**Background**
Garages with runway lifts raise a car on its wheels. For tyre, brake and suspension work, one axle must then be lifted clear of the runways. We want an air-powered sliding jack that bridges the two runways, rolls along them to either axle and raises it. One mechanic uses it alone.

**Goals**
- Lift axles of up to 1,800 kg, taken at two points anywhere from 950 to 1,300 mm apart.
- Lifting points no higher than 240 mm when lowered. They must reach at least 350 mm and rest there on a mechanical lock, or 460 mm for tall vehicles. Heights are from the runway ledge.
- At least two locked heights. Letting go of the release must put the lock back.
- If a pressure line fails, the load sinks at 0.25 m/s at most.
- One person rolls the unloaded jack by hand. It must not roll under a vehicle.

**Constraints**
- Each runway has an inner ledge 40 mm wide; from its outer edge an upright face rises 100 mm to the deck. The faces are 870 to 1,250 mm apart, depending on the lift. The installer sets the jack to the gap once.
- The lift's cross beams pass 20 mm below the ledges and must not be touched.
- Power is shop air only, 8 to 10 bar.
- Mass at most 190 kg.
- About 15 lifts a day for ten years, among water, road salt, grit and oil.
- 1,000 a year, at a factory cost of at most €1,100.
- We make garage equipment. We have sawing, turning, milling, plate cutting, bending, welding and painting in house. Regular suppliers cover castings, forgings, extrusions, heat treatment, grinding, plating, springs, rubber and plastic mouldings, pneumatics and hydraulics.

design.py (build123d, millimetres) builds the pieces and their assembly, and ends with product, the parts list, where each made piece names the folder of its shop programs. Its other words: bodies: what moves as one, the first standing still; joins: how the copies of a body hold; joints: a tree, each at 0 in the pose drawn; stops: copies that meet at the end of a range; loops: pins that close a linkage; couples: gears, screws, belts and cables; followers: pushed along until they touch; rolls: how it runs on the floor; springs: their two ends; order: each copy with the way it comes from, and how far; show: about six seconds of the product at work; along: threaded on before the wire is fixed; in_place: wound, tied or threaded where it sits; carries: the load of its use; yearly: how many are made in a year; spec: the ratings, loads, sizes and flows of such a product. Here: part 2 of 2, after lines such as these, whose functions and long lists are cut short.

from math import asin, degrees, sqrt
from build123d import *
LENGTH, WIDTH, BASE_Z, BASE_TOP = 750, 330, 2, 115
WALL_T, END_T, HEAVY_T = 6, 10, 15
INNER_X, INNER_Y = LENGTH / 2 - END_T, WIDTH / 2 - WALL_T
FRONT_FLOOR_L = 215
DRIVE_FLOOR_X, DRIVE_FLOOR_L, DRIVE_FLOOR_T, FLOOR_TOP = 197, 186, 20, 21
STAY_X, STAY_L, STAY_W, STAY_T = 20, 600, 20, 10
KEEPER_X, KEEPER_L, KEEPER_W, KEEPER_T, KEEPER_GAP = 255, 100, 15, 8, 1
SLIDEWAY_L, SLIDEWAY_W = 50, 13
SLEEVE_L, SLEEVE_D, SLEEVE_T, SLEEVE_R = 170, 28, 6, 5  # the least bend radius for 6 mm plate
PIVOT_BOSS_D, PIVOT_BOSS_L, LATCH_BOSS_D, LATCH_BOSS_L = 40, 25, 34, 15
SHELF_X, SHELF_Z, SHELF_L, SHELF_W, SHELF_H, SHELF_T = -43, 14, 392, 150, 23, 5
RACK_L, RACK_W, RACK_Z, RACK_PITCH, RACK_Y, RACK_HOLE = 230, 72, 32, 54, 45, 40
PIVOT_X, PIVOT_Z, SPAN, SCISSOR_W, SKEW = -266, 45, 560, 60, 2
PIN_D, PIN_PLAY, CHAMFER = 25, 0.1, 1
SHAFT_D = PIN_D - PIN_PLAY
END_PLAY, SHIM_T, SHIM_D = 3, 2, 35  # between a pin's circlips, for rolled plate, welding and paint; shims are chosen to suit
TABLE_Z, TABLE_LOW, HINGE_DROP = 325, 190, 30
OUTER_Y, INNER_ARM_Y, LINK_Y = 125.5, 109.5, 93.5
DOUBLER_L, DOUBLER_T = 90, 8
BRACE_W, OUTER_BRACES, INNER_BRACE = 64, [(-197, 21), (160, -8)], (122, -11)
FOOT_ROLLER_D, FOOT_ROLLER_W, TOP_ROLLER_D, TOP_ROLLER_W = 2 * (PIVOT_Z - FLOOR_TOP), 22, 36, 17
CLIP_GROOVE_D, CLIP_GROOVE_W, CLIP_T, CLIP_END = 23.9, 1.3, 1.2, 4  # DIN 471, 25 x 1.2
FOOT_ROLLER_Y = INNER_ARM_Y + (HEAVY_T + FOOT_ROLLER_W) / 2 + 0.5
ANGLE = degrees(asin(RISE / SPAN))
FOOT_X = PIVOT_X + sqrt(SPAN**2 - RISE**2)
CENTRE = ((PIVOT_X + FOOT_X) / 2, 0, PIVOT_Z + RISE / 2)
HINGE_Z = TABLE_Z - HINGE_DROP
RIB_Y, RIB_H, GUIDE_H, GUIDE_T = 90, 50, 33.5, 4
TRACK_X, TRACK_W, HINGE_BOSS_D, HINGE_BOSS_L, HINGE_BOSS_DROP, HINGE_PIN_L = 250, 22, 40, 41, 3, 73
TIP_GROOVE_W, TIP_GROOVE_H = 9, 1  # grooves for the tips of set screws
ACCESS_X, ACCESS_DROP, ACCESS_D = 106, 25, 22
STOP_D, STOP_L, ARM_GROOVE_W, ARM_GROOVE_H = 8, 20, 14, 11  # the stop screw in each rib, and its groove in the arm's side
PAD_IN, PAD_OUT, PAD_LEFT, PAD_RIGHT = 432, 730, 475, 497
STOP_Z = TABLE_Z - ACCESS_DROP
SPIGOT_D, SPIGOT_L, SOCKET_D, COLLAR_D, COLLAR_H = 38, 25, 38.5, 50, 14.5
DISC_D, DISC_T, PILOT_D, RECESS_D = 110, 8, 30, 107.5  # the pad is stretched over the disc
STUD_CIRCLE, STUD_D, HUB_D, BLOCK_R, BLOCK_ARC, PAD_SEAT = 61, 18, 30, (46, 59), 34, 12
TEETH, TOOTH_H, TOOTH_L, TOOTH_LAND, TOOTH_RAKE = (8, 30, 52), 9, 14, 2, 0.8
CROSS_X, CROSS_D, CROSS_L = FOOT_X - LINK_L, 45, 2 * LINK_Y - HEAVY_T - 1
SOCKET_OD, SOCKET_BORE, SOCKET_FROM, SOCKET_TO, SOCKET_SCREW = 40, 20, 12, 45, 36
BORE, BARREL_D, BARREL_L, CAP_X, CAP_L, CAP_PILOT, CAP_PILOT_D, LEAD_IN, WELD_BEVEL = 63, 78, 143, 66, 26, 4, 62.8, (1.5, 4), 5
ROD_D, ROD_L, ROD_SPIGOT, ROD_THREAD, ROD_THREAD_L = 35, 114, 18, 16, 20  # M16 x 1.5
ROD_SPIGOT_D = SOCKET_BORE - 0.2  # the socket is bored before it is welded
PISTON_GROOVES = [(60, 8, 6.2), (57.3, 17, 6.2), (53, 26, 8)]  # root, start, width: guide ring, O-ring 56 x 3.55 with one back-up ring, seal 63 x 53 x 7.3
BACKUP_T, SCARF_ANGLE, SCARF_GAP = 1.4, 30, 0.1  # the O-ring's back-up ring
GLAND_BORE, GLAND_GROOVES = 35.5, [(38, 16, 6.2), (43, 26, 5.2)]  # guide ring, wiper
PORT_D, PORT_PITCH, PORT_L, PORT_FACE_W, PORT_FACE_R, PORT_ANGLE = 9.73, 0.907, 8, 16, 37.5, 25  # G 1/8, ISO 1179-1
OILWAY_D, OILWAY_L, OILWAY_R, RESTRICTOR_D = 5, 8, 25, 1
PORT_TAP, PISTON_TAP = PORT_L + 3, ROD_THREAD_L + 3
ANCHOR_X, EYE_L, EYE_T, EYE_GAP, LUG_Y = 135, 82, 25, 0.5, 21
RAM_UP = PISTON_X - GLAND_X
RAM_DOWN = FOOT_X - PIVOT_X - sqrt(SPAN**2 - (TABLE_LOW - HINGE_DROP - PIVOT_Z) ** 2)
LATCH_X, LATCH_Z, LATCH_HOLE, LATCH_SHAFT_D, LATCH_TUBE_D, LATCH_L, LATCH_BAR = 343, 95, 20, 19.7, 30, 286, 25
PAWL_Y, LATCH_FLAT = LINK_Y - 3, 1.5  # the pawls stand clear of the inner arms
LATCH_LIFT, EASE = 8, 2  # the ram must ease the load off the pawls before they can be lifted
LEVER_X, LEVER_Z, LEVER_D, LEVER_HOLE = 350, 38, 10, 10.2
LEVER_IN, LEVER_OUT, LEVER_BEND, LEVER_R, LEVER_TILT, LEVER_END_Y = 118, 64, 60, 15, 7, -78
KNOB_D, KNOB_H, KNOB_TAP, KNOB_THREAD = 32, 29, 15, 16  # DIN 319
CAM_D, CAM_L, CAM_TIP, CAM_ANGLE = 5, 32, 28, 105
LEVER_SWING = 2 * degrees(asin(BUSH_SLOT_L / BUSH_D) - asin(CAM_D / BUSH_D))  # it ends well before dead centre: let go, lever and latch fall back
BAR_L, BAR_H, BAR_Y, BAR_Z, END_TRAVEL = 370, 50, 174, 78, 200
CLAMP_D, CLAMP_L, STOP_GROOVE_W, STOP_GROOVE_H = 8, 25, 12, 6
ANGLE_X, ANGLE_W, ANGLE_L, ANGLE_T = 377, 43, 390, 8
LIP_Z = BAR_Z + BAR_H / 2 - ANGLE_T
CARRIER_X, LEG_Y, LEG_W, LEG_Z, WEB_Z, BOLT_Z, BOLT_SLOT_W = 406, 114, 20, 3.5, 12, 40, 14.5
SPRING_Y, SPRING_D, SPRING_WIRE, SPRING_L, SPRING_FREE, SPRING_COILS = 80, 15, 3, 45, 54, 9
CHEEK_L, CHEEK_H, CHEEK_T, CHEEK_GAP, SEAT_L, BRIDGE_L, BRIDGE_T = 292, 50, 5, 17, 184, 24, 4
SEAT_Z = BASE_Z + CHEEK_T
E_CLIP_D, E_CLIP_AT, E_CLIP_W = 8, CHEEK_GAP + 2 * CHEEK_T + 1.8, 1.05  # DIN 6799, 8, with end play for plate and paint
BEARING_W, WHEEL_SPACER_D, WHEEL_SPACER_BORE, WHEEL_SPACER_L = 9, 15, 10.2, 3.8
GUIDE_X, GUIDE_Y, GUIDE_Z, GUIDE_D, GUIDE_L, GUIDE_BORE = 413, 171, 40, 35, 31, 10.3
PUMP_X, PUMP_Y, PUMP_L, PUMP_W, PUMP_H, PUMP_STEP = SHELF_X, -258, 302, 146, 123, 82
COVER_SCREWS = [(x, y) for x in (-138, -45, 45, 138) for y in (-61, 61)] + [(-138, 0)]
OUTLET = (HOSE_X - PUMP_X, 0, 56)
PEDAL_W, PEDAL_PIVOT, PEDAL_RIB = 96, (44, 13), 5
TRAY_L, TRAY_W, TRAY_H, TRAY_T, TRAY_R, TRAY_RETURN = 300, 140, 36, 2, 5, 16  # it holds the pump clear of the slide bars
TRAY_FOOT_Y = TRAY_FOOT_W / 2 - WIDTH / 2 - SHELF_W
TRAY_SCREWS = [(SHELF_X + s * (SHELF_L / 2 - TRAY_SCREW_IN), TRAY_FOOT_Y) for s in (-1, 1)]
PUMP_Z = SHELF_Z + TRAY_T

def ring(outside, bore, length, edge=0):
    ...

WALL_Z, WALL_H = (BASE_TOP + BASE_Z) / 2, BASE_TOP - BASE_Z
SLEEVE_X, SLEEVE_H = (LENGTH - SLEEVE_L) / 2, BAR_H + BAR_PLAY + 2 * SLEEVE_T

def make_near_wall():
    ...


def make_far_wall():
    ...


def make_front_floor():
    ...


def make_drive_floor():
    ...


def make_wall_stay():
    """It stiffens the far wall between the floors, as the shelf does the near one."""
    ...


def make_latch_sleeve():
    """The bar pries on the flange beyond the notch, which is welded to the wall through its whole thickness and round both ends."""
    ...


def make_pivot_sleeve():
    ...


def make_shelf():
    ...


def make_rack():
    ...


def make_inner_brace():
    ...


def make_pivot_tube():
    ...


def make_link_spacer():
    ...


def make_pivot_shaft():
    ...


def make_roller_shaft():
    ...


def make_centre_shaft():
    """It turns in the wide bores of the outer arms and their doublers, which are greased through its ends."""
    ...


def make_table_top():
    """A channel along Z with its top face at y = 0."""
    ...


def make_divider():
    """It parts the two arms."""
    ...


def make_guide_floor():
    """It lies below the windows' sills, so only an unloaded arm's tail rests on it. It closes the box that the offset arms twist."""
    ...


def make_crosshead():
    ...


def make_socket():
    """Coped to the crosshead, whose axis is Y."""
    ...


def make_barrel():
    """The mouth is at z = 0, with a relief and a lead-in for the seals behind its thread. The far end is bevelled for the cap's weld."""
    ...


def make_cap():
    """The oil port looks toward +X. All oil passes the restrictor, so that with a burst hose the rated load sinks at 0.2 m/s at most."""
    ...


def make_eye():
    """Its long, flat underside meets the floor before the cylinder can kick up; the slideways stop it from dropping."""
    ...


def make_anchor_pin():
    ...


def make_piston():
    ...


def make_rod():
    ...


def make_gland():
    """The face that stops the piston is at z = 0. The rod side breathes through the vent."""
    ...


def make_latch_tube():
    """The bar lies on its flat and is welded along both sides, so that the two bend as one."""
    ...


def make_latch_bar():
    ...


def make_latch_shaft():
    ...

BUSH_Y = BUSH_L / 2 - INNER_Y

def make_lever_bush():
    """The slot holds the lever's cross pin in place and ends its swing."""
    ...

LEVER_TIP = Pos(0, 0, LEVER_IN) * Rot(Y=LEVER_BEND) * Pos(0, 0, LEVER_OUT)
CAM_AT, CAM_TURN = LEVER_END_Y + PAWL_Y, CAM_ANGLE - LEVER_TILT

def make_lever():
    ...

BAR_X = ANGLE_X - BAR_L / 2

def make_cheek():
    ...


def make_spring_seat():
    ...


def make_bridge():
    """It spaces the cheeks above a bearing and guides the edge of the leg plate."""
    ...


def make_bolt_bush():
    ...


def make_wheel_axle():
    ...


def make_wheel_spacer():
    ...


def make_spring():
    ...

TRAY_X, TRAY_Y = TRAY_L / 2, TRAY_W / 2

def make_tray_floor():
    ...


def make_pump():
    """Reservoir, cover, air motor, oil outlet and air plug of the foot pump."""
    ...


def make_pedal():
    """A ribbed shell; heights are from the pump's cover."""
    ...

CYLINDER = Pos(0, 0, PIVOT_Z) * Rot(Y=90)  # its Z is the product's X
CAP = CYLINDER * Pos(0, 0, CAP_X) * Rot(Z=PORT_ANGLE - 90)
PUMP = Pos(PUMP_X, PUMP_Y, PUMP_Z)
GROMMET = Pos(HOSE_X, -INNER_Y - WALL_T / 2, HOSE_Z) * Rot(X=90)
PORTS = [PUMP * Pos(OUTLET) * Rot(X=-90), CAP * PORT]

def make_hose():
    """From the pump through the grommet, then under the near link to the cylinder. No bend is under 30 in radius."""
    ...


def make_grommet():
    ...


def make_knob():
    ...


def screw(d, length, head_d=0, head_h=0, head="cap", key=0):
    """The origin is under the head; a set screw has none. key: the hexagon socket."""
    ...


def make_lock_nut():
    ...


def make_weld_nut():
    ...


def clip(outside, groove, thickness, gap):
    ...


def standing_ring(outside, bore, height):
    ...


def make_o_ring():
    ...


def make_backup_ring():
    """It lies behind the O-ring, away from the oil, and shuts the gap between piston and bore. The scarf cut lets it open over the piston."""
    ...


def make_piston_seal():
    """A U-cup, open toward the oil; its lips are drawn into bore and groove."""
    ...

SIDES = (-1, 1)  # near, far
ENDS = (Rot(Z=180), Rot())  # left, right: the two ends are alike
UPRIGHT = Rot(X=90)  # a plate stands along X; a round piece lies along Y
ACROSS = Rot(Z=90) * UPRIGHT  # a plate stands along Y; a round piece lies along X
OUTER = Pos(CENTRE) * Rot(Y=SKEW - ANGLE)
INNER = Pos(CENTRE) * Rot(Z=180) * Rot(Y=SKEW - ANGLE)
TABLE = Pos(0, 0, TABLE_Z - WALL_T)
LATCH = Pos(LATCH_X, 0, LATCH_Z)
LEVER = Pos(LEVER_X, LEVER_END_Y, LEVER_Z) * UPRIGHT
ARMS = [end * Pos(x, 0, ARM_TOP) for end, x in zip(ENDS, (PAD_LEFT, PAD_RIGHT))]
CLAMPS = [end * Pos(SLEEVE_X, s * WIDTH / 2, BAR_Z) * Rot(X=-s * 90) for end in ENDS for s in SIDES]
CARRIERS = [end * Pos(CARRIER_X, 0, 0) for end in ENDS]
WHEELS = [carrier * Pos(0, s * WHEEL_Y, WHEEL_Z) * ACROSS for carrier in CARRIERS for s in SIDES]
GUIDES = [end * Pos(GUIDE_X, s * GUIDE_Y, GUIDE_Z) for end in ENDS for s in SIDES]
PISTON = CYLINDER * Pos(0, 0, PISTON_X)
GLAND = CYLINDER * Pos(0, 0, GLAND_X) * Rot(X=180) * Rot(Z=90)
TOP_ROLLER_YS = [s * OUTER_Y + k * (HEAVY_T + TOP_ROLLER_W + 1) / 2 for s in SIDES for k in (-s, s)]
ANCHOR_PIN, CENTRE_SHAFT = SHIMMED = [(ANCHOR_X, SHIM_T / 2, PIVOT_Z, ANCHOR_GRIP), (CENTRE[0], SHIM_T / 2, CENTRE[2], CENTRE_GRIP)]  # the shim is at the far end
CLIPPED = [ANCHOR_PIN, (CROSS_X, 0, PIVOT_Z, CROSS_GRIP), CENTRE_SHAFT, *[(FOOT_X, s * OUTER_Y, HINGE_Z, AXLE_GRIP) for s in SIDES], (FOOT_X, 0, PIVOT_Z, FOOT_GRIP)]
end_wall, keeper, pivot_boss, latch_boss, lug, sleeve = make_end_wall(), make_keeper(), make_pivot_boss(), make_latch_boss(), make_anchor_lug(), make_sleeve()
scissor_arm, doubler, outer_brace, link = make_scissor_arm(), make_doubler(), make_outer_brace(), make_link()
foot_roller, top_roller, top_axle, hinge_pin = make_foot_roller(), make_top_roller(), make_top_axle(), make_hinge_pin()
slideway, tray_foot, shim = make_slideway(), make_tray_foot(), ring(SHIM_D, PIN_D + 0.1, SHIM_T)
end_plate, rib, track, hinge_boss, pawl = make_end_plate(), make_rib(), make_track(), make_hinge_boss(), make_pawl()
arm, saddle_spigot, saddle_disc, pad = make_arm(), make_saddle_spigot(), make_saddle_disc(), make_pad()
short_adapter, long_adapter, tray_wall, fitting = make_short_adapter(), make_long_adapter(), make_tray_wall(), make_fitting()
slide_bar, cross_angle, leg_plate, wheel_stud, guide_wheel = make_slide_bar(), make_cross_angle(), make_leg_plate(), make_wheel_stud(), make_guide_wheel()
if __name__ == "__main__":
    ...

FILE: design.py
    cheek, spring_seat, bridge, weld_nut = make_cheek(), make_spring_seat(), make_bridge(), make_weld_nut()
    wheel_axle, wheel_spacer, bolt_bush, spring = make_wheel_axle(), make_wheel_spacer(), make_bolt_bush(), make_spring()
    inner_ring, outer_ring, lock_nut = standing_ring(16.4, 10, BEARING_W), standing_ring(30, 16.5, BEARING_W), make_lock_nut()
    circlip, e_clip = clip(30, CLIP_GROOVE_D, CLIP_T, 3), clip(16, E_CLIP_D, 1, 7)

    clamp_screw, carrier_bolt = screw(CLAMP_D, CLAMP_L, key=4), screw(10, 40, 16, 6.4, "hex")
    set_screw, stop_screw, pad_screw = screw(6, 8, key=3), screw(STOP_D, STOP_L, 13, 8, key=6), screw(6, 8, 12, 4.6, "dome", 3)
    tray_washer, tray_screw, cover_screw = standing_ring(10, 5.3, 1), screw(5, 8, 9.5, 2.75, "dome", 3), screw(3, 8, 5.7, 1.65, "dome", 2)
    assembly = Compound(children=[
        Pos(0, -INNER_Y - WALL_T / 2, WALL_Z) * UPRIGHT * make_near_wall(),  # Near wall-1
        Pos(0, INNER_Y + WALL_T / 2, WALL_Z) * UPRIGHT * make_far_wall(),  # Far wall-1
        *[end * Pos(INNER_X + END_T / 2, 0, WALL_Z) * ACROSS * end_wall for end in ENDS],  # End wall
        Pos(FRONT_FLOOR_L / 2 - INNER_X, 0, BASE_Z + WALL_T / 2) * make_front_floor(),  # Front floor-1
        *[Pos(FRONT_FLOOR_L - INNER_X, s * LINK_Y, BASE_Z + WALL_T + SLIDEWAY_W / 2) * slideway for s in SIDES],  # Slideway
        Pos(DRIVE_FLOOR_X, 0, FLOOR_TOP - DRIVE_FLOOR_T / 2) * make_drive_floor(),  # Drive floor-1
        Pos(STAY_X, (WIDTH + STAY_T) / 2, BASE_Z + STAY_W / 2) * UPRIGHT * make_wall_stay(),  # Wall stay-1
        *[Pos(ANCHOR_X, s * LUG_Y, PIVOT_Z) * UPRIGHT * lug for s in SIDES],  # Anchor lug
        *[Pos(KEEPER_X, s * (INNER_Y - KEEPER_W / 2), PIVOT_Z + (PIN_D + KEEPER_T) / 2 + KEEPER_GAP) * keeper for s in SIDES],  # Keeper
        *[Pos(PIVOT_X, s * (INNER_Y - PIVOT_BOSS_L / 2), PIVOT_Z) * UPRIGHT * pivot_boss for s in SIDES],  # Pivot boss
        *[LATCH * Pos(0, s * (INNER_Y - LATCH_BOSS_L / 2), 0) * UPRIGHT * latch_boss for s in SIDES],  # Latch boss
        Pos(LEVER_X, BUSH_Y, LEVER_Z) * UPRIGHT * Rot(Z=CAM_ANGLE + LEVER_SWING / 2) * make_lever_bush(),  # Lever bush-1
        *[end * Pos(SLEEVE_X, WIDTH / 2, BAR_Z) * ACROSS * sleeve for end in ENDS],  # Sleeve
        Pos(SLEEVE_X, -WIDTH / 2, BAR_Z) * Rot(Z=180) * ACROSS * make_latch_sleeve(),  # Latch sleeve-1
        Pos(-SLEEVE_X, WIDTH / 2, BAR_Z) * Rot(Y=180) * ACROSS * make_pivot_sleeve(),  # Pivot sleeve-1
        *[at * Pos(0, 0, SLEEVE_D) * weld_nut for at in CLAMPS],  # Weld nut
        Pos(SHELF_X, -WIDTH / 2, SHELF_Z - SHELF_T) * ACROSS * make_shelf(),  # Shelf-1
        Pos(0, WIDTH / 2, RACK_Z - WALL_T / 2) * make_rack(),  # Rack-1
        *[Pos(k * RACK_PITCH, WIDTH / 2 + RACK_Y, RACK_Z) * short_adapter for k in (-1.5, -0.5)],  # Short adapter
        *[Pos(k * RACK_PITCH, WIDTH / 2 + RACK_Y, RACK_Z) * long_adapter for k in (0.5, 1.5)],  # Long adapter

        CYLINDER * Pos(0, 0, CAP_X - BARREL_L) * make_barrel(),  # Barrel-1
        CAP * make_cap(),  # Cap-1
        Pos(ANCHOR_X, 0, PIVOT_Z) * UPRIGHT * make_eye(),  # Eye-1
        Pos(ANCHOR_PIN[:3]) * UPRIGHT * make_anchor_pin(),  # Anchor pin-1
        GLAND * make_gland(),  # Gland-1

        GLAND * Pos(0, 0, GLAND_GROOVES[0][1] + 0.1) * clip(GLAND_GROOVES[0][0], ROD_D + 0.05, 6, 2),  # Rod guide ring-1

        GLAND * Pos(0, 0, GLAND_GROOVES[1][1] + 2.6) * ring(43, ROD_D - 1, 5),  # Wiper-1
        PISTON * make_piston(),  # Piston-1
        PISTON * Pos(0, 0, PISTON_GROOVES[0][1] + 0.1) * clip(BORE - 0.05, PISTON_GROOVES[0][0], 6, 2),  # Piston guide ring-1
        PISTON * Pos(0, 0, PISTON_GROOVES[1][1]) * make_backup_ring(),  # Piston backup ring-1
        PISTON * Pos(0, 0, PISTON_GROOVES[1][1] + BACKUP_T + 2.25) * make_o_ring(),  # Piston oring-1
        PISTON * Pos(0, 0, PISTON_GROOVES[2][1]) * make_piston_seal(),  # Piston seal-1
        PISTON * Pos(0, 0, -ROD_L) * make_rod(),  # Rod-1
        CYLINDER * Pos(0, 0, CROSS_X) * make_socket(),  # Socket-1
        Pos(CROSS_X + SOCKET_SCREW, 0, PIVOT_Z + ROD_SPIGOT_D / 2 - TIP_GROOVE_H + 10) * screw(8, 10, key=4),  # Rod screw-1
        Pos(CROSS_X, 0, PIVOT_Z) * UPRIGHT * make_crosshead(),  # Crosshead-1
        *[Pos(FOOT_X, s * LINK_Y, PIVOT_Z) * UPRIGHT * link for s in SIDES],  # Link
        Pos(FOOT_X, 0, PIVOT_Z) * UPRIGHT * make_link_spacer(),  # Link spacer-1
        Pos(FOOT_X, 0, PIVOT_Z) * UPRIGHT * make_roller_shaft(),  # Roller shaft-1
        *[Pos(FOOT_X, s * FOOT_ROLLER_Y, PIVOT_Z) * UPRIGHT * foot_roller for s in SIDES],  # Foot roller

        *[frame * Pos(0, s * y, 0) * UPRIGHT * scissor_arm for frame, y in ((OUTER, OUTER_Y), (INNER, INNER_ARM_Y)) for s in SIDES],  # Scissor arm
        *[OUTER * Pos(0, s * (OUTER_Y + (HEAVY_T + DOUBLER_T) / 2), 0) * UPRIGHT * doubler for s in SIDES],  # Doubler
        *[OUTER * Pos(x, 0, z) * outer_brace for x, z in OUTER_BRACES],  # Outer brace
        INNER * Pos(INNER_BRACE[0], 0, INNER_BRACE[1]) * make_inner_brace(),  # Inner brace-1
        Pos(PIVOT_X, 0, PIVOT_Z) * UPRIGHT * make_pivot_tube(),  # Pivot tube-1
        Pos(PIVOT_X, 0, PIVOT_Z) * UPRIGHT * make_pivot_shaft(),  # Pivot shaft-1
        Pos(CENTRE_SHAFT[:3]) * UPRIGHT * make_centre_shaft(),  # Centre shaft-1
        *[Pos(FOOT_X, s * OUTER_Y, HINGE_Z) * UPRIGHT * top_axle for s in SIDES],  # Top axle
        *[Pos(FOOT_X, y, HINGE_Z) * UPRIGHT * top_roller for y in TOP_ROLLER_YS],  # Top roller
        *[Pos(x, y + s * (grip + CLIP_GROOVE_W) / 2 + CLIP_T / 2, z) * UPRIGHT * circlip for x, y, z, grip in CLIPPED for s in SIDES],  # Circlip
        *[Pos(x, y + (grip - SHIM_T) / 2, z) * UPRIGHT * shim for x, y, z, grip in SHIMMED],  # Shim

        Pos(0, 0, TABLE_Z) * ACROSS * make_table_top(),  # Table top-1
        *[end * TABLE * Pos(INNER_X + END_T / 2, 0, 0) * ACROSS * end_plate for end in ENDS],  # End plate
        *[end * TABLE * Pos(0, RIB_Y, 0) * Rot(Z=180) * UPRIGHT * rib for end in ENDS],  # Rib
        TABLE * Pos(0, 0, -GUIDE_H / 2) * UPRIGHT * make_divider(),  # Divider-1
        TABLE * Pos(0, 0, -GUIDE_H - GUIDE_T / 2) * make_guide_floor(),  # Guide floor-1
        *[TABLE * Pos(TRACK_X, s * (RIB_Y + (END_T + TRACK_W) / 2), -WALL_T / 2) * track for s in SIDES],  # Track
        *[Pos(TRACK_X, s * (INNER_Y - KEEPER_W / 2), HINGE_Z - (TOP_ROLLER_D + KEEPER_T) / 2 - KEEPER_GAP) * keeper for s in SIDES],  # Keeper
        *[Pos(PIVOT_X, s * (INNER_Y - HINGE_BOSS_L / 2), HINGE_Z) * Rot(X=-90) * hinge_boss for s in SIDES],  # Hinge boss
        *[Pos(PIVOT_X, s * (INNER_Y - HINGE_PIN_L / 2), HINGE_Z) * Rot(X=-s * 90) * hinge_pin for s in SIDES],  # Hinge pin
        *[Pos(PIVOT_X, s * (INNER_Y - PIVOT_BOSS_L / 2), PIVOT_Z + SHAFT_D / 2 + 8) * set_screw for s in SIDES],  # Set screw
        *[LATCH * Pos(0, s * (INNER_Y - LATCH_BOSS_L / 2), LATCH_SHAFT_D / 2 + 8) * set_screw for s in SIDES],  # Set screw
        *[Pos(PIVOT_X, s * (INNER_Y - HINGE_BOSS_L / 2), HINGE_Z - SHAFT_D / 2 + TIP_GROOVE_H - 8) * Rot(X=180) * set_screw for s in SIDES],  # Set screw

        *[at * arm for at in ARMS],  # Arm
        *[end * Pos(ACCESS_X, RIB_Y + END_T / 2, STOP_Z) * Rot(X=-90) * stop_screw for end in ENDS],  # Stop screw
        *[at * saddle_spigot for at in ARMS],  # Saddle spigot
        *[at * Pos(0, 0, COLLAR_H + DISC_T / 2) * saddle_disc for at in ARMS],  # Saddle disc
        *[at * Pos(0, 0, COLLAR_H) * Rot(Z=turn) * pad for at, turn in zip(ARMS, (-5, 22.5))],  # Pad
        *[at * Pos(0, 0, COLLAR_H + PAD_SEAT) * pad_screw for at in ARMS],  # Pad screw

        LATCH * UPRIGHT * make_latch_tube(),  # Latch tube-1
        LATCH * Pos(LATCH_FLAT - (LATCH_TUBE_D + LATCH_BAR) / 2, 0, 0) * make_latch_bar(),  # Latch bar-1
        *[LATCH * Pos(0, s * PAWL_Y, 0) * UPRIGHT * pawl for s in SIDES],  # Pawl
        LATCH * UPRIGHT * make_latch_shaft(),  # Latch shaft-1
        LEVER * Rot(Z=LEVER_TILT) * make_lever(),  # Lever-1
        LEVER * Rot(Z=LEVER_TILT) * LEVER_TIP * Pos(0, 0, 1 - KNOB_TAP) * make_knob(),  # Knob-1
        LEVER * Rot(Z=CAM_ANGLE) * Pos(CAM_TIP - CAM_L / 2, 0, CAM_AT) * Rot(Y=90) * ring(CAM_D, 3, CAM_L),  # Cam pin-1

        *[end * Pos(BAR_X, s * BAR_Y, BAR_Z) * Rot(X=-s * 90) * slide_bar for end in ENDS for s in SIDES],  # Slide bar
        *[at * Pos(0, 0, BAR_Y + (HEAVY_T - WIDTH) / 2 - STOP_GROOVE_H + CLAMP_L) * clamp_screw for at in CLAMPS],  # Clamp screw
        *[end * Pos(ANGLE_X, 0, LIP_Z + ANGLE_T) * UPRIGHT * cross_angle for end in ENDS],  # Cross angle
        *[at * ACROSS * leg_plate for at in CARRIERS],  # Leg plate
        *[at * wheel_stud for at in GUIDES],  # Wheel stud
        *[at * Pos(0, 0, GUIDE_L / 2) * guide_wheel for at in GUIDES],  # Guide wheel
        *[at * Pos(0, 0, -0.2) * Rot(X=180) * lock_nut for at in GUIDES],  # Lock nut
        *[at * Pos(s * (CHEEK_GAP + CHEEK_T) / 2, 0, 0) * ACROSS * cheek for at in CARRIERS for s in SIDES],  # Cheek
        *[at * Pos(0, 0, SEAT_Z - CHEEK_T / 2) * spring_seat for at in CARRIERS],  # Spring seat
        *[at * end * Pos(0, LEG_Y + 0.5, BASE_Z + CHEEK_H) * ACROSS * bridge for at in CARRIERS for end in ENDS],  # Bridge
        *[at * Pos(0, s * SPRING_Y, SEAT_Z) * spring for at in CARRIERS for s in SIDES],  # Spring
        *[at * Pos(CHEEK_GAP / 2 + CHEEK_T, 0, BOLT_Z) * ACROSS * carrier_bolt for at in CARRIERS],  # Carrier bolt
        *[at * Pos(-CHEEK_GAP / 2 - CHEEK_T, 0, BOLT_Z) * Rot(Z=180) * ACROSS * lock_nut for at in CARRIERS],  # Lock nut
        *[at * Pos(0, 0, BOLT_Z) * ACROSS * bolt_bush for at in CARRIERS],  # Bolt bush
        *[at * Pos(0, 0, CHEEK_GAP / 2 + CHEEK_T) * wheel_axle for at in WHEELS],  # Wheel axle
        *[at * Pos(0, 0, CHEEK_GAP / 2 + CHEEK_T - E_CLIP_AT - 1) * Rot(Z=-90) * e_clip for at in WHEELS],  # Axle clip
        *[at * Pos(0, 0, s * (BEARING_W + WHEEL_SPACER_L) / 2) * wheel_spacer for at in WHEELS for s in SIDES],  # Wheel spacer
        *[at * Pos(0, 0, -BEARING_W / 2) * inner_ring for at in WHEELS],  # Bearing inner
        *[at * Pos(0, 0, -BEARING_W / 2) * outer_ring for at in WHEELS],  # Bearing outer

        PUMP * Pos(0, 0, -TRAY_T / 2) * make_tray_floor(),  # Tray floor-1
        *[PUMP * end * Pos(0, 0, TRAY_H / 2) * tray_wall for end in ENDS],  # Tray wall
        *[Pos(PUMP_X, TRAY_FOOT_Y, SHELF_Z) * end * Pos(TRAY_X, 0, 0) * UPRIGHT * tray_foot for end in ENDS],  # Tray foot
        *[Pos(x, y, PUMP_Z) * tray_washer for x, y in TRAY_SCREWS],  # Tray washer
        *[Pos(x, y, PUMP_Z + 1) * tray_screw for x, y in TRAY_SCREWS],  # Tray screw
        PUMP * make_pump(),  # Pump-1
        PUMP * Pos(0, 0, PUMP_H) * make_pedal(),  # Pedal-1
        *[PUMP * Pos(x, y, PUMP_H) * cover_screw for x, y in COVER_SCREWS],  # Cover screw
        *[port * fitting for port in PORTS],  # Hose end
        GROMMET * make_grommet(),  # Grommet-1
        make_hose(),  # Hose-1
    ])


def of(name, *numbers):
    return [f"{name}-{n}" for n in numbers or (1,)]


def put(copies, way=None, travel=40):
    return {"put": copies, "from": list(way), "travel": travel} if way else {"put": copies}


def group(name, *steps):
    return {"group": name, "steps": list(steps)}


def both(name, near, far, travel=40):
    """Two copies that come from their own sides."""
    return [put(of(name, near), NEAR, travel), put(of(name, far), FAR, travel)]


def welds(piece, *others):
    return [[piece, other, "weld"] for other in others]  # MIG: a butt weld on the barrel, fillets elsewhere


def made(material, finish, *names):
    return {name: {"folder": name.lower().replace(" ", "_"), "material": material, "finish": finish} for name in names}


def bought(name, finish="zinc steel", **more):
    return {"bought": name, "finish": finish, **more}


def thread(male, d, pitch, start, end):
    return {"male": male, "d": d, "pitch": pitch, "from": list(start), "to": list(end)}


def hinge(name, on, at, axis=(0, 1, 0), **more):
    return {"name": name, "type": "hinge", "on": on, "moves": name, "at": list(at), "axis": list(axis), **more}


def slide(name, on, axis, low, high, **more):
    return {"name": name, "type": "slide", "on": on, "moves": name, "at": [0, 0, PIVOT_Z], "axis": list(axis), "range": [low, high], **more}


ABOVE, BELOW, NEAR, FAR, LEFT, RIGHT = (0, 0, 1), (0, 0, -1), (0, -1, 0), (0, 1, 0), (-1, 0, 0), (1, 0, 0)
HANDS = [(1, "left", LEFT, RIGHT, (1, 2)), (2, "right", RIGHT, LEFT, (3, 4))]  # copy, name, outward, inward, copies of pairs
PAINT, BLACK, PUMP_PAINT = "#dcdad6 paint", "blackened steel", "#9096b0 paint"
FOOT, PUMP_UNIT = (FOOT_X, 0, PIVOT_Z), "air-hydraulic foot pump, 0.8 to 1 MPa air, relief valve at 38 MPa"
SCISSOR_WAY = Vector(-1, 0, 0).rotate(Axis.Y, ANGLE - SKEW)

product = {
    "name": "Air-hydraulic sliding scissor jack",
    "yearly": 1000,
    "pieces": {
        **made("mild steel S235", PAINT, "Rack", "Slideway", "Cheek", "Spring seat", "Bridge", "Pivot tube"),
        # The bent pieces are of the cold-forming grade S355MC
        **made("structural steel S355", PAINT, "Table top", "Sleeve", "Latch sleeve", "Pivot sleeve", "Shelf", "Cross angle",
               "Near wall", "Far wall", "End wall", "Front floor", "Wall stay", "Keeper", "Pivot boss", "Latch boss", "Lever bush", "Doubler", "Outer brace", "Inner brace",
               "Rib", "Divider", "Guide floor", "Hinge boss", "Slide bar", "Leg plate", "Wheel stud", "Latch tube", "Latch bar", "Barrel", "Cap", "Eye", "Socket"),
        **made("structural steel S355", "zinc steel", "Saddle spigot", "Saddle disc", "Short adapter", "Long adapter", "Lever"),
        **made("mild steel S235", "zinc steel", "Link spacer"),
        **made("steel DC01", "#f0e8f0 paint", "Tray floor", "Tray wall", "Tray foot"),
        **made("steel C45", BLACK, "Foot roller", "Top roller", "Piston"),
        **made("steel C45", "chrome", "Rod"),
        **made("steel C45", "zinc steel", "Wheel axle", "Gland"),
        **made("structural steel S690QL", PAINT, "End plate"),
        **made("wear steel 450 HB", PAINT, "Link", "Pawl", "Track"),
        **made("wear steel 450 HB", PAINT, "Arm", "Scissor arm", "Drive floor", "Anchor lug"),
        **made("alloy steel 42CrMo4", PAINT, "Crosshead"),
        **made("alloy steel 42CrMo4", "steel", "Pivot shaft", "Centre shaft", "Roller shaft", "Top axle", "Hinge pin", "Anchor pin", "Latch shaft"),
        **made("free-cutting steel 11SMnPb30", "zinc steel", "Wheel spacer", "Bolt bush", "Guide wheel"),
        **made("spring steel", BLACK, "Spring"),
        **made("rubber NBR", "black rubber", "Pad"),
        "Clamp screw": bought("ISO4026 M8x25", BLACK),
        "Weld nut": bought("weld nut DIN 929 M8", PAINT, material="mild steel S235", threads=[thread(False, 8, 1.25, (0, 0, 0), (0, 0, 6.5))]),
        "Carrier bolt": bought("ISO4017 M10x40"),
        "Lock nut": bought("ISO7040 M10", BLACK),
        "Set screw": bought("ISO4026 M6x8", BLACK),
        "Rod screw": bought("ISO4026 M8x10", BLACK),
        "Stop screw": bought("ISO4762 M8x20"),
        "Pad screw": bought("ISO7045 M6x8", BLACK),
        "Tray screw": bought("ISO7380 M5x8", BLACK),
        "Tray washer": bought("ISO7089 M5", BLACK),
        "Cover screw": bought("ISO7380 M3x8", BLACK),
        "Axle clip": bought("DIN6799 8", BLACK),
        "Circlip": bought("circlip DIN 471 25 x 1.2", BLACK, material="spring steel", flexible=True),
        "Shim": bought("shim ring DIN 988 25 x 35 x 2", BLACK, material="spring steel"),
        "Cam pin": bought("spring pin ISO 8752 5 x 32", BLACK, material="spring steel"),
        "Bearing inner": bought("BEARING 6200"),
        "Bearing outer": bought("BEARING 6200"),
        "Piston oring": bought("ORING 56x3.55", "black rubber", material="rubber NBR"),
        "Piston backup ring": bought("scarf-cut back-up ring 57.3 x 63 x 1.4", "white plastic", material="acetal (POM)", flexible=True),
        "Piston seal": bought("piston seal 63 x 53 x 7.3", "blue plastic", material="TPU"),
        "Wiper": bought("rod wiper 35 x 43 x 5", "black rubber", material="rubber NBR"),
        "Piston guide ring": bought("split guide ring 60 x 63 x 6", "white plastic", material="acetal (POM)", flexible=True),
        "Rod guide ring": bought("split guide ring 35 x 38 x 6", "white plastic", material="acetal (POM)", flexible=True),
        "Knob": bought("ball knob DIN 319, 32, M10", "white plastic", material="bakelite", threads=[thread(False, 10, 1.5, (0, 0, 0), (0, 0, KNOB_TAP))]),

        # Pump, pedal and cover screws come as one unit of aluminium, steel and plastic
        "Pump": bought(PUMP_UNIT, PUMP_PAINT, material="aluminium A380", grams=8000, threads=[
            thread(False, PORT_D, PORT_PITCH, OUTLET, Vector(OUTLET) - (0, PORT_TAP, 0)),
            *[thread(False, 3, 0.5, (x, y, PUMP_H), (x, y, PUMP_H - 10)) for x, y in COVER_SCREWS]]),
        "Pedal": bought(PUMP_UNIT, PUMP_PAINT, material="aluminium A380", grams=700),
        "Hose end": bought("swivel hose end G 1/8 with captive NBR seal, ISO 1179-2, DN4, 42 MPa", material="mild steel S235", threads=[thread(True, PORT_D, PORT_PITCH, (0, 0, 0), (0, 0, -PORT_L))]),
        "Hose": bought("aramid-braided hydraulic hose DN4 x 8, 42 MPa, bend radius 25", "black rubber", material="TPU"),
        "Grommet": bought("split grommet 8 x 18 x 21 for 6 mm plate", "black rubber", material="rubber NBR"),
    },
    # Rollers turn on their shafts, the centre shaft floats, and the cylinder rocks a little on its pin; each is listed with what carries it
    "bodies": {
        "frame": of("Near wall"),
        "ram": [f"{n}-1" for n in ("Piston", "Piston guide ring", "Piston backup ring", "Piston oring", "Piston seal", "Rod", "Socket", "Rod screw", "Crosshead")] + of("Circlip", 3, 4),
        "near link": of("Link", 1),
        "foot rollers": of("Roller shaft") + of("Foot roller", 1, 2) + of("Link spacer") + of("Circlip", 11, 12),
        "far link": of("Link", 2),
        "outer frame": of("Scissor arm", 1, 2) + of("Doubler", 1, 2) + of("Outer brace", 1, 2) + of("Pivot tube") + of("Centre shaft") + of("Circlip", 5, 6) + of("Shim", 2),
        "inner frame": of("Scissor arm", 3, 4) + of("Inner brace"),
        "table": of("Table top") + of("Divider") + of("Guide floor") + of("Keeper", 3, 4) + of("Set screw", 5, 6)
        + [c for n in ("End plate", "Rib", "Track", "Hinge boss", "Hinge pin", "Stop screw") for c in of(n, 1, 2)],
        "latch": of("Latch tube") + of("Latch bar") + of("Pawl", 1, 2),
        "lever": of("Lever") + of("Knob") + of("Cam pin"),
        "pedal": of("Pedal"),
        **{f"{hand} arm": [f"{n}-{i}" for n in ("Arm", "Saddle spigot", "Saddle disc", "Pad", "Pad screw")] for i, hand, *_ in HANDS},
        **{f"{hand} end": of("Cross angle", i) + of("Leg plate", i) + [c for n in ("Slide bar", "Wheel stud", "Lock nut") for c in of(n, *pair)] for i, hand, _, _, pair in HANDS},
        **{f"{hand} carrier": [f"{n}-{i}" for n in ("Spring seat", "Carrier bolt", "Bolt bush")] + of("Lock nut", 4 + i) + of("Wheel spacer", *range(4 * i - 3, 4 * i + 1))
           + [c for n in ("Cheek", "Bridge", "Spring", "Wheel axle", "Axle clip", "Bearing inner") for c in of(n, *pair)] for i, hand, _, _, pair in HANDS},
        **{f"{body} {i}": of(name, i) for body, name in (("wheel", "Bearing outer"), ("guide", "Guide wheel")) for i in (1, 2, 3, 4)},
        **{f"top rollers {i}": of("Top axle", i) + of("Top roller", 2 * i - 1, 2 * i) + of("Circlip", 2 * i + 5, 2 * i + 6) for i in (1, 2)},
    },
    # Screws without a lock nut, knob, piston and gland go in with thread locker
    "joins": [
        *[w for i, wall in ((1, "Near wall-1"), (2, "Far wall-1"))
          for w in welds(wall, *of("End wall", 1, 2), "Front floor-1", "Drive floor-1", f"Keeper-{i}", f"Pivot boss-{i}", f"Latch boss-{i}", f"Sleeve-{i}")],
        *welds("Near wall-1", "Lever bush-1", "Latch sleeve-1", "Shelf-1"), *welds("Far wall-1", "Pivot sleeve-1", "Rack-1", "Wall stay-1"),
        *[[nut, sleeve, "weld"] for nut, sleeve in zip(of("Weld nut", 1, 2, 3, 4), ["Pivot sleeve-1", "Sleeve-1", "Latch sleeve-1", "Sleeve-2"])],
        *welds("Drive floor-1", *of("Anchor lug", 1, 2)), *welds("Front floor-1", "End wall-1", *of("Pivot boss", 1, 2), *of("Slideway", 1, 2)), *welds("End wall-2", *of("Latch boss", 1, 2)),
        *welds("Cap-1", "Barrel-1", "Eye-1"), *welds("Crosshead-1", "Socket-1"),
        *[w for i in (1, 2) for w in welds(f"Scissor arm-{i}", "Pivot tube-1", f"Doubler-{i}", *of("Outer brace", 1, 2))],
        *welds("Inner brace-1", *of("Scissor arm", 3, 4)),
        *welds("Table top-1", *of("Keeper", 3, 4), *[c for n in ("End plate", "Rib", "Track", "Hinge boss") for c in of(n, 1, 2)]),
        *[w for i in (1, 2) for w in welds(f"Rib-{i}", "Guide floor-1", f"Track-{i}", *of("End plate", 1, 2))],
        *welds("Guide floor-1", "Divider-1", *of("End plate", 1, 2)), *welds("Divider-1", *of("End plate", 1, 2)),
        *welds("Latch bar-1", "Latch tube-1", *of("Pawl", 1, 2)),
        *[w for i, _, _, _, pair in HANDS for w in [
            *welds(f"Cross angle-{i}", f"Leg plate-{i}", *of("Slide bar", *pair), *of("Wheel stud", *pair)),
            *[w for c in of("Cheek", *pair) for w in welds(c, f"Spring seat-{i}", *of("Bridge", *pair))],
            *welds(f"Saddle spigot-{i}", f"Saddle disc-{i}"), *welds(f"Tray wall-{i}", "Tray floor-1", f"Tray foot-{i}"),
            [f"Saddle spigot-{i}", f"Arm-{i}", "rests"], [f"Short adapter-{i}", "Rack-1", "rests"], [f"Long adapter-{i}", "Rack-1", "rests"],
            ["Hose-1", f"Hose end-{i}", "crimp"]]],
        *[[f"Circlip-{2 * i + k}", on, "snap"] for i, on in enumerate(["Anchor pin-1", "Crosshead-1", "Centre shaft-1", "Top axle-1", "Top axle-2", "Roller shaft-1"]) for k in (1, 2)],
        *[[f"Axle clip-{i}", f"Wheel axle-{i}", "snap"] for i in (1, 2, 3, 4)],
        ["Piston oring-1", "Piston-1", "press"],  # stretched into its groove
        ["Cam pin-1", "Lever-1", "press"],  # drawn as fitted; free, it is 5.5 across
        ["Grommet-1", "Near wall-1", "snap"], ["Pump-1", "Tray floor-1", "rests"],
    ],
    "joints": [
        # The piston seal shuts in the oil that holds the ram. The pawls catch it at three heights, so it goes down only while the lever is held up
        slide("ram", "frame", LEFT, RAM_DOWN, RAM_UP, after={"lever": LEVER_SWING}, holds_by=["Piston seal-1", "Barrel-1"]),
        hinge("near link", "ram", (CROSS_X, 0, PIVOT_Z)), hinge("far link", "ram", (CROSS_X, 0, PIVOT_Z)),
        hinge("foot rollers", "near link", FOOT), hinge("inner frame", "foot rollers", FOOT),
        hinge("outer frame", "frame", (PIVOT_X, 0, PIVOT_Z)), hinge("table", "inner frame", (PIVOT_X, 0, HINGE_Z)),
        hinge("lever", "frame", LEVER.position, NEAR, range=[0, LEVER_SWING], after={"ram": EASE}, holds_by="hand"),
        hinge("latch", "frame", LATCH.position, NEAR, range=[-LATCH_LIFT, 0], after={"ram": EASE}),
        # The heel pumps, the toe releases, and the pump's own springs centre the pedal
        hinge("pedal", "frame", (PUMP_X + PEDAL_PIVOT[0], PUMP_Y, PUMP_Z + PUMP_H + PEDAL_PIVOT[1]), range=[-1.3, 6], holds_by=["Pump-1", "Pedal-1"]),
        *[joint for (i, hand, out, _, pair), x in zip(HANDS, (PAD_LEFT, PAD_RIGHT)) for joint in [
            slide(f"{hand} arm", "table", out, PAD_IN - x, PAD_OUT - x),
            slide(f"{hand} end", "frame", out, LENGTH / 2 - ANGLE_X, END_TRAVEL, holds_by=[f"Clamp screw-{pair[0]}", f"Slide bar-{pair[0]}"]),
            slide(f"{hand} carrier", f"{hand} end", ABOVE, 0, WEB_Z - SEAT_Z),
            *[hinge(f"wheel {k}", f"{hand} carrier", WHEELS[k - 1].position, RIGHT) for k in pair],
            *[hinge(f"guide {k}", f"{hand} end", GUIDES[k - 1].position, ABOVE) for k in pair],
            hinge(f"top rollers {i}", "outer frame", (FOOT_X, 0, HINGE_Z))]],
    ],
    "loops": [
        {"between": ["foot rollers", "far link"], "at": FOOT, "axis": FAR},
        {"between": ["frame", "foot rollers"], "type": "slot", "at": FOOT, "axis": FAR, "along": RIGHT},
        {"between": ["outer frame", "inner frame"], "at": CENTRE, "axis": FAR},
        {"between": ["table", "top rollers 1"], "type": "slot", "at": (FOOT_X, 0, HINGE_Z), "axis": FAR, "along": RIGHT},
    ],
    "couples": [{"follows": "foot rollers", "drive": "ram", "between": ["Foot roller-1", "Drive floor-1"], "friction": True}],
    "followers": [{"joint": "latch", "between": ["Pawl-1", "Link-1", "Cam pin-1"], "toward": 1}],
    "stops": [
        {"joint": "ram", "at": RAM_UP, "between": ["Piston-1", "Gland-1"]}, {"joint": "ram", "at": RAM_DOWN, "between": ["End plate-1", "End wall-1"]},
        *[{"joint": "lever", "at": at, "between": ["Cam pin-1", "Lever bush-1"]} for at in (0, LEVER_SWING)],
        *[stop for (i, hand, _, _, pair), x in zip(HANDS, (PAD_LEFT, PAD_RIGHT)) for stop in [
            *[{"joint": f"{hand} arm", "at": at - x, "between": [f"Stop screw-{i}", f"Arm-{i}"]} for at in (PAD_IN, PAD_OUT)],
            {"joint": f"{hand} end", "at": LENGTH / 2 - ANGLE_X, "between": [f"Cross angle-{i}", f"End wall-{i}"]},
            *[{"joint": f"{hand} end", "at": END_TRAVEL, "between": [f"Clamp screw-{k}", f"Slide bar-{k}"]} for k in pair],
            {"joint": f"{hand} carrier", "at": 0, "between": [f"Bolt bush-{i}", f"Leg plate-{i}"]},
            {"joint": f"{hand} carrier", "at": WEB_Z - SEAT_Z, "between": [f"Spring seat-{i}", f"Leg plate-{i}"]}]],
    ],
    "springs": [{"copy": f"Spring-{k}", "from": [f"{hand} carrier", (at * Pos(0, s * SPRING_Y, SEAT_Z)).position], "to": [f"{hand} end", (at * Pos(0, s * SPRING_Y, SEAT_Z + SPRING_L)).position]}
                for (_, hand, _, _, pair), at in zip(HANDS, CARRIERS) for k, s in zip(pair, SIDES)],
    "order": [
        group("box", put(of("Drive floor")), put(of("Anchor lug", 1, 2), ABOVE), put(of("Near wall"), NEAR), put(of("Far wall"), FAR), put(of("Front floor"), BELOW),
              put(of("Slideway", 1, 2) + of("Pivot boss", 1, 2) + of("Latch boss", 1, 2) + of("Keeper", 1, 2), ABOVE, 100),
              put(of("Lever bush"), RIGHT), put(of("End wall", 1), LEFT), put(of("End wall", 2), RIGHT)),
        # The welded box is drilled and reamed from both sides; only then do the sleeves go on, two of which cover a bore
        group("base", put(["@box"]), put(["Sleeve-1", "Latch sleeve-1", "Shelf-1"], NEAR), put(["Sleeve-2", "Pivot sleeve-1", "Rack-1", "Wall stay-1"], FAR),
              put(of("Weld nut", 2, 3), NEAR), put(of("Weld nut", 1, 4), FAR)),
        put(["@base"]),
        put(of("Lever"), NEAR, 110), {"put": of("Cam pin"), "path": [Vector(14.5, 0, 0).rotate(Axis.Y, -CAM_ANGLE), (0, 0, 80)]},
        put(of("Knob"), (LEVER * Rot(Z=LEVER_TILT) * LEVER_TIP).z_axis.direction),
        group("cylinder", put(of("Cap")), put(of("Eye"), RIGHT), put(of("Barrel"), LEFT),
              group("piston", put(of("Piston")), put(of("Piston guide ring"), LEFT), put(of("Piston backup ring"), RIGHT),
                    put(of("Piston oring"), RIGHT), put(of("Piston seal"), RIGHT), put(of("Rod"), LEFT)),
              put(["@piston"], LEFT, 100),
              group("gland", put(of("Gland")), put(of("Rod guide ring"), RIGHT), put(of("Wiper"), LEFT)), put(["@gland"], LEFT, 120)),
        put(["@cylinder"], ABOVE, 120), put(of("Anchor pin"), NEAR, 70), put(of("Shim", 1), FAR, 10), *both("Circlip", 1, 2, 10),
        group("scissor",
              group("outer frame", put(of("Pivot tube")), put(of("Scissor arm", 1), NEAR), put(of("Outer brace", 1, 2), FAR), put(of("Scissor arm", 2), FAR), *both("Doubler", 1, 2)),
              put(["@outer frame"]),
              group("inner frame", put(of("Inner brace")), *both("Scissor arm", 4, 3)), put(["@inner frame"], SCISSOR_WAY, 400),
              put(of("Centre shaft"), NEAR, 300), put(of("Shim", 2), FAR, 10), *both("Circlip", 5, 6, 10),
              group("yoke", put(of("Crosshead")), put(of("Socket"), RIGHT), *both("Link", 1, 2), *both("Circlip", 3, 4, 10)), put(["@yoke"], BELOW, 80),
              put(of("Link spacer"), BELOW, 60), put(of("Roller shaft"), NEAR, 300), *both("Foot roller", 1, 2, 50), *both("Circlip", 11, 12, 20),
              *both("Top axle", 1, 2, 60), *both("Top roller", 2, 4), *both("Top roller", 3, 1), *both("Circlip", 7, 10, 10), *both("Circlip", 9, 8, 10)),
        {"put": ["@scissor"], "path": [[-43, 0, 0], [0, 0, 200]]},
        put(of("Pivot shaft"), FAR, 360), {"put": of("Rod screw"), "path": [[0, 0, 12], [-60, 0, 250]]},
        group("latch", put(of("Latch bar")), put(of("Latch tube"), RIGHT), put(of("Pawl", 1, 2), LEFT)),
        put(["@latch"], ABOVE, 100), put(of("Latch shaft"), NEAR, 360), put(of("Set screw", 1, 2, 3, 4), ABOVE, 15),
        group("table", put(of("Table top")), put(of("Rib", 1, 2), BELOW, 70), put(of("Track", 1, 2), BELOW, 70),
              put(of("Hinge boss", 1, 2) + of("Keeper", 3, 4), BELOW, 60),
              group("guide", put(of("Guide floor")), put(of("Divider"), ABOVE)), put(["@guide"], BELOW, 70), put(of("End plate", 1), LEFT), put(of("End plate", 2), RIGHT),
              put(of("Arm", 1), LEFT, 600), put(of("Arm", 2), RIGHT, 600), *both("Stop screw", 1, 2, 100)),
        {"put": ["@table"], "path": [[55, 0, 0], [0, 0, 120]]},
        *both("Hinge pin", 1, 2, 90), *[{"put": of("Set screw", i), "path": [[0, 0, -25], [0, s * 80, 0]]} for i, s in zip((5, 6), SIDES)],
        *[step for i, hand, out, inward, pair in HANDS for step in [
            group(f"{hand} saddle", put(of("Saddle spigot", i)), put(of("Saddle disc", i), ABOVE), put(of("Pad", i), ABOVE), put(of("Pad screw", i), ABOVE)),
            put([f"@{hand} saddle"], ABOVE),
            group(f"{hand} end", put(of("Cross angle", i)), put(of("Wheel stud", *pair), BELOW, 80), put(of("Leg plate", i), BELOW, 100), put(of("Slide bar", *pair), inward),
                  put(of("Guide wheel", *pair), BELOW, 60), put(of("Lock nut", *pair), BELOW),
                  group(f"{hand} carrier", put(of("Cheek", pair[0])), put(of("Spring seat", i) + of("Bridge", *pair), out), put(of("Cheek", pair[1]), out),
                        put(of("Bearing inner", *pair) + of("Bearing outer", *pair), BELOW), put(of("Wheel spacer", *range(4 * i - 3, 4 * i + 1)), BELOW),
                        put(of("Wheel axle", *pair), out), put(of("Axle clip", *pair), ABOVE, 20), put(of("Spring", *pair), ABOVE, 60)),
                  put([f"@{hand} carrier"], BELOW, 70), {"put": of("Bolt bush", i), "path": [(0, 0, 20), Vector(out) * 40]}, put(of("Carrier bolt", i), out), put(of("Lock nut", 4 + i), inward)),
            put([f"@{hand} end"], out, 380), *both("Clamp screw", *(pair if i == 2 else pair[::-1]), 20)]],
        group("tray", put(of("Tray floor")), put(of("Tray wall", 1), ABOVE), put(of("Tray wall", 2), ABOVE), put(of("Tray foot", 1), LEFT), put(of("Tray foot", 2), RIGHT)),
        put(["@tray"], NEAR, 180), put(of("Tray washer", 1, 2), ABOVE, 15), put(of("Tray screw", 1, 2), ABOVE, 15),
        group("pump", put(of("Pump") + of("Pedal")), put(of("Cover screw", *range(1, 10)), ABOVE, 15)),
        {"put": ["@pump"], "path": [[0, 0, 45], [0, -200, 0]]},
        # The hose comes with its swivel ends crimped on, and one of them passes the wall's bare hole; they are listed singly
        *[put(of("Hose end", i), port.z_axis.direction, 20) for i, port in enumerate(PORTS, 1)],
        {"put": of("Hose"), "in_place": "threaded"}, put(of("Grommet"), NEAR, 12),
        {"put": of("Short adapter", 1, 2) + of("Long adapter", 1, 2), "from": ABOVE, "travel": 30},
    ],
    "rolls": {"along": FAR, "wheels": [[f"wheel {k}", f"Bearing outer-{k}"] for k in (1, 2, 3, 4)]},
    "show": [
        {"move": {"pedal": -1.3, "ram": EASE}, "seconds": 0.3},
        {"move": {"pedal": 0, "lever": LEVER_SWING}, "seconds": 0.6},
        {"move": {"pedal": 6, "ram": RAM_DOWN}, "seconds": 1.2},
        {"move": {"pedal": 0, "lever": 0}, "seconds": 0.3},
        {"move": {"roll": 150, "left arm": 200, "right arm": 178}, "seconds": 1.2},
        {"move": {"pedal": -1.3, "ram": RAM_UP}, "seconds": 2.2},
        {"move": {"pedal": 6, "ram": TEETH[1] - TEETH[0]}, "seconds": 0.4},
        {"move": {"pedal": 0}, "seconds": 0.2},
    ],
    "carries": [{"on": of("Pad", 1, 2), "newtons": 20000}],
    "spec": {
        "grams": 149000,
        # Lifting 20 kN from the lowest position takes 107 kN with friction, or 343 bar; the relief valve allows 380
        "loads": [{"in": "Barrel-1", "bar": 380}],
        "work": [{"drive": "ram", "by": "fluid", "out": "outer frame", "travel": 20, "newtons": 20000 * (FOOT_X - PIVOT_X), "rated": 118000}],
        "flows": [{"of": "hydraulic oil", "bar": 380, "in": (PORTS[0] * Pos(0, 0, -5)).position, "out": (CAP_X - CAP_PILOT - 5, 0, PIVOT_Z), "bore": RESTRICTOR_D}],
    },
}
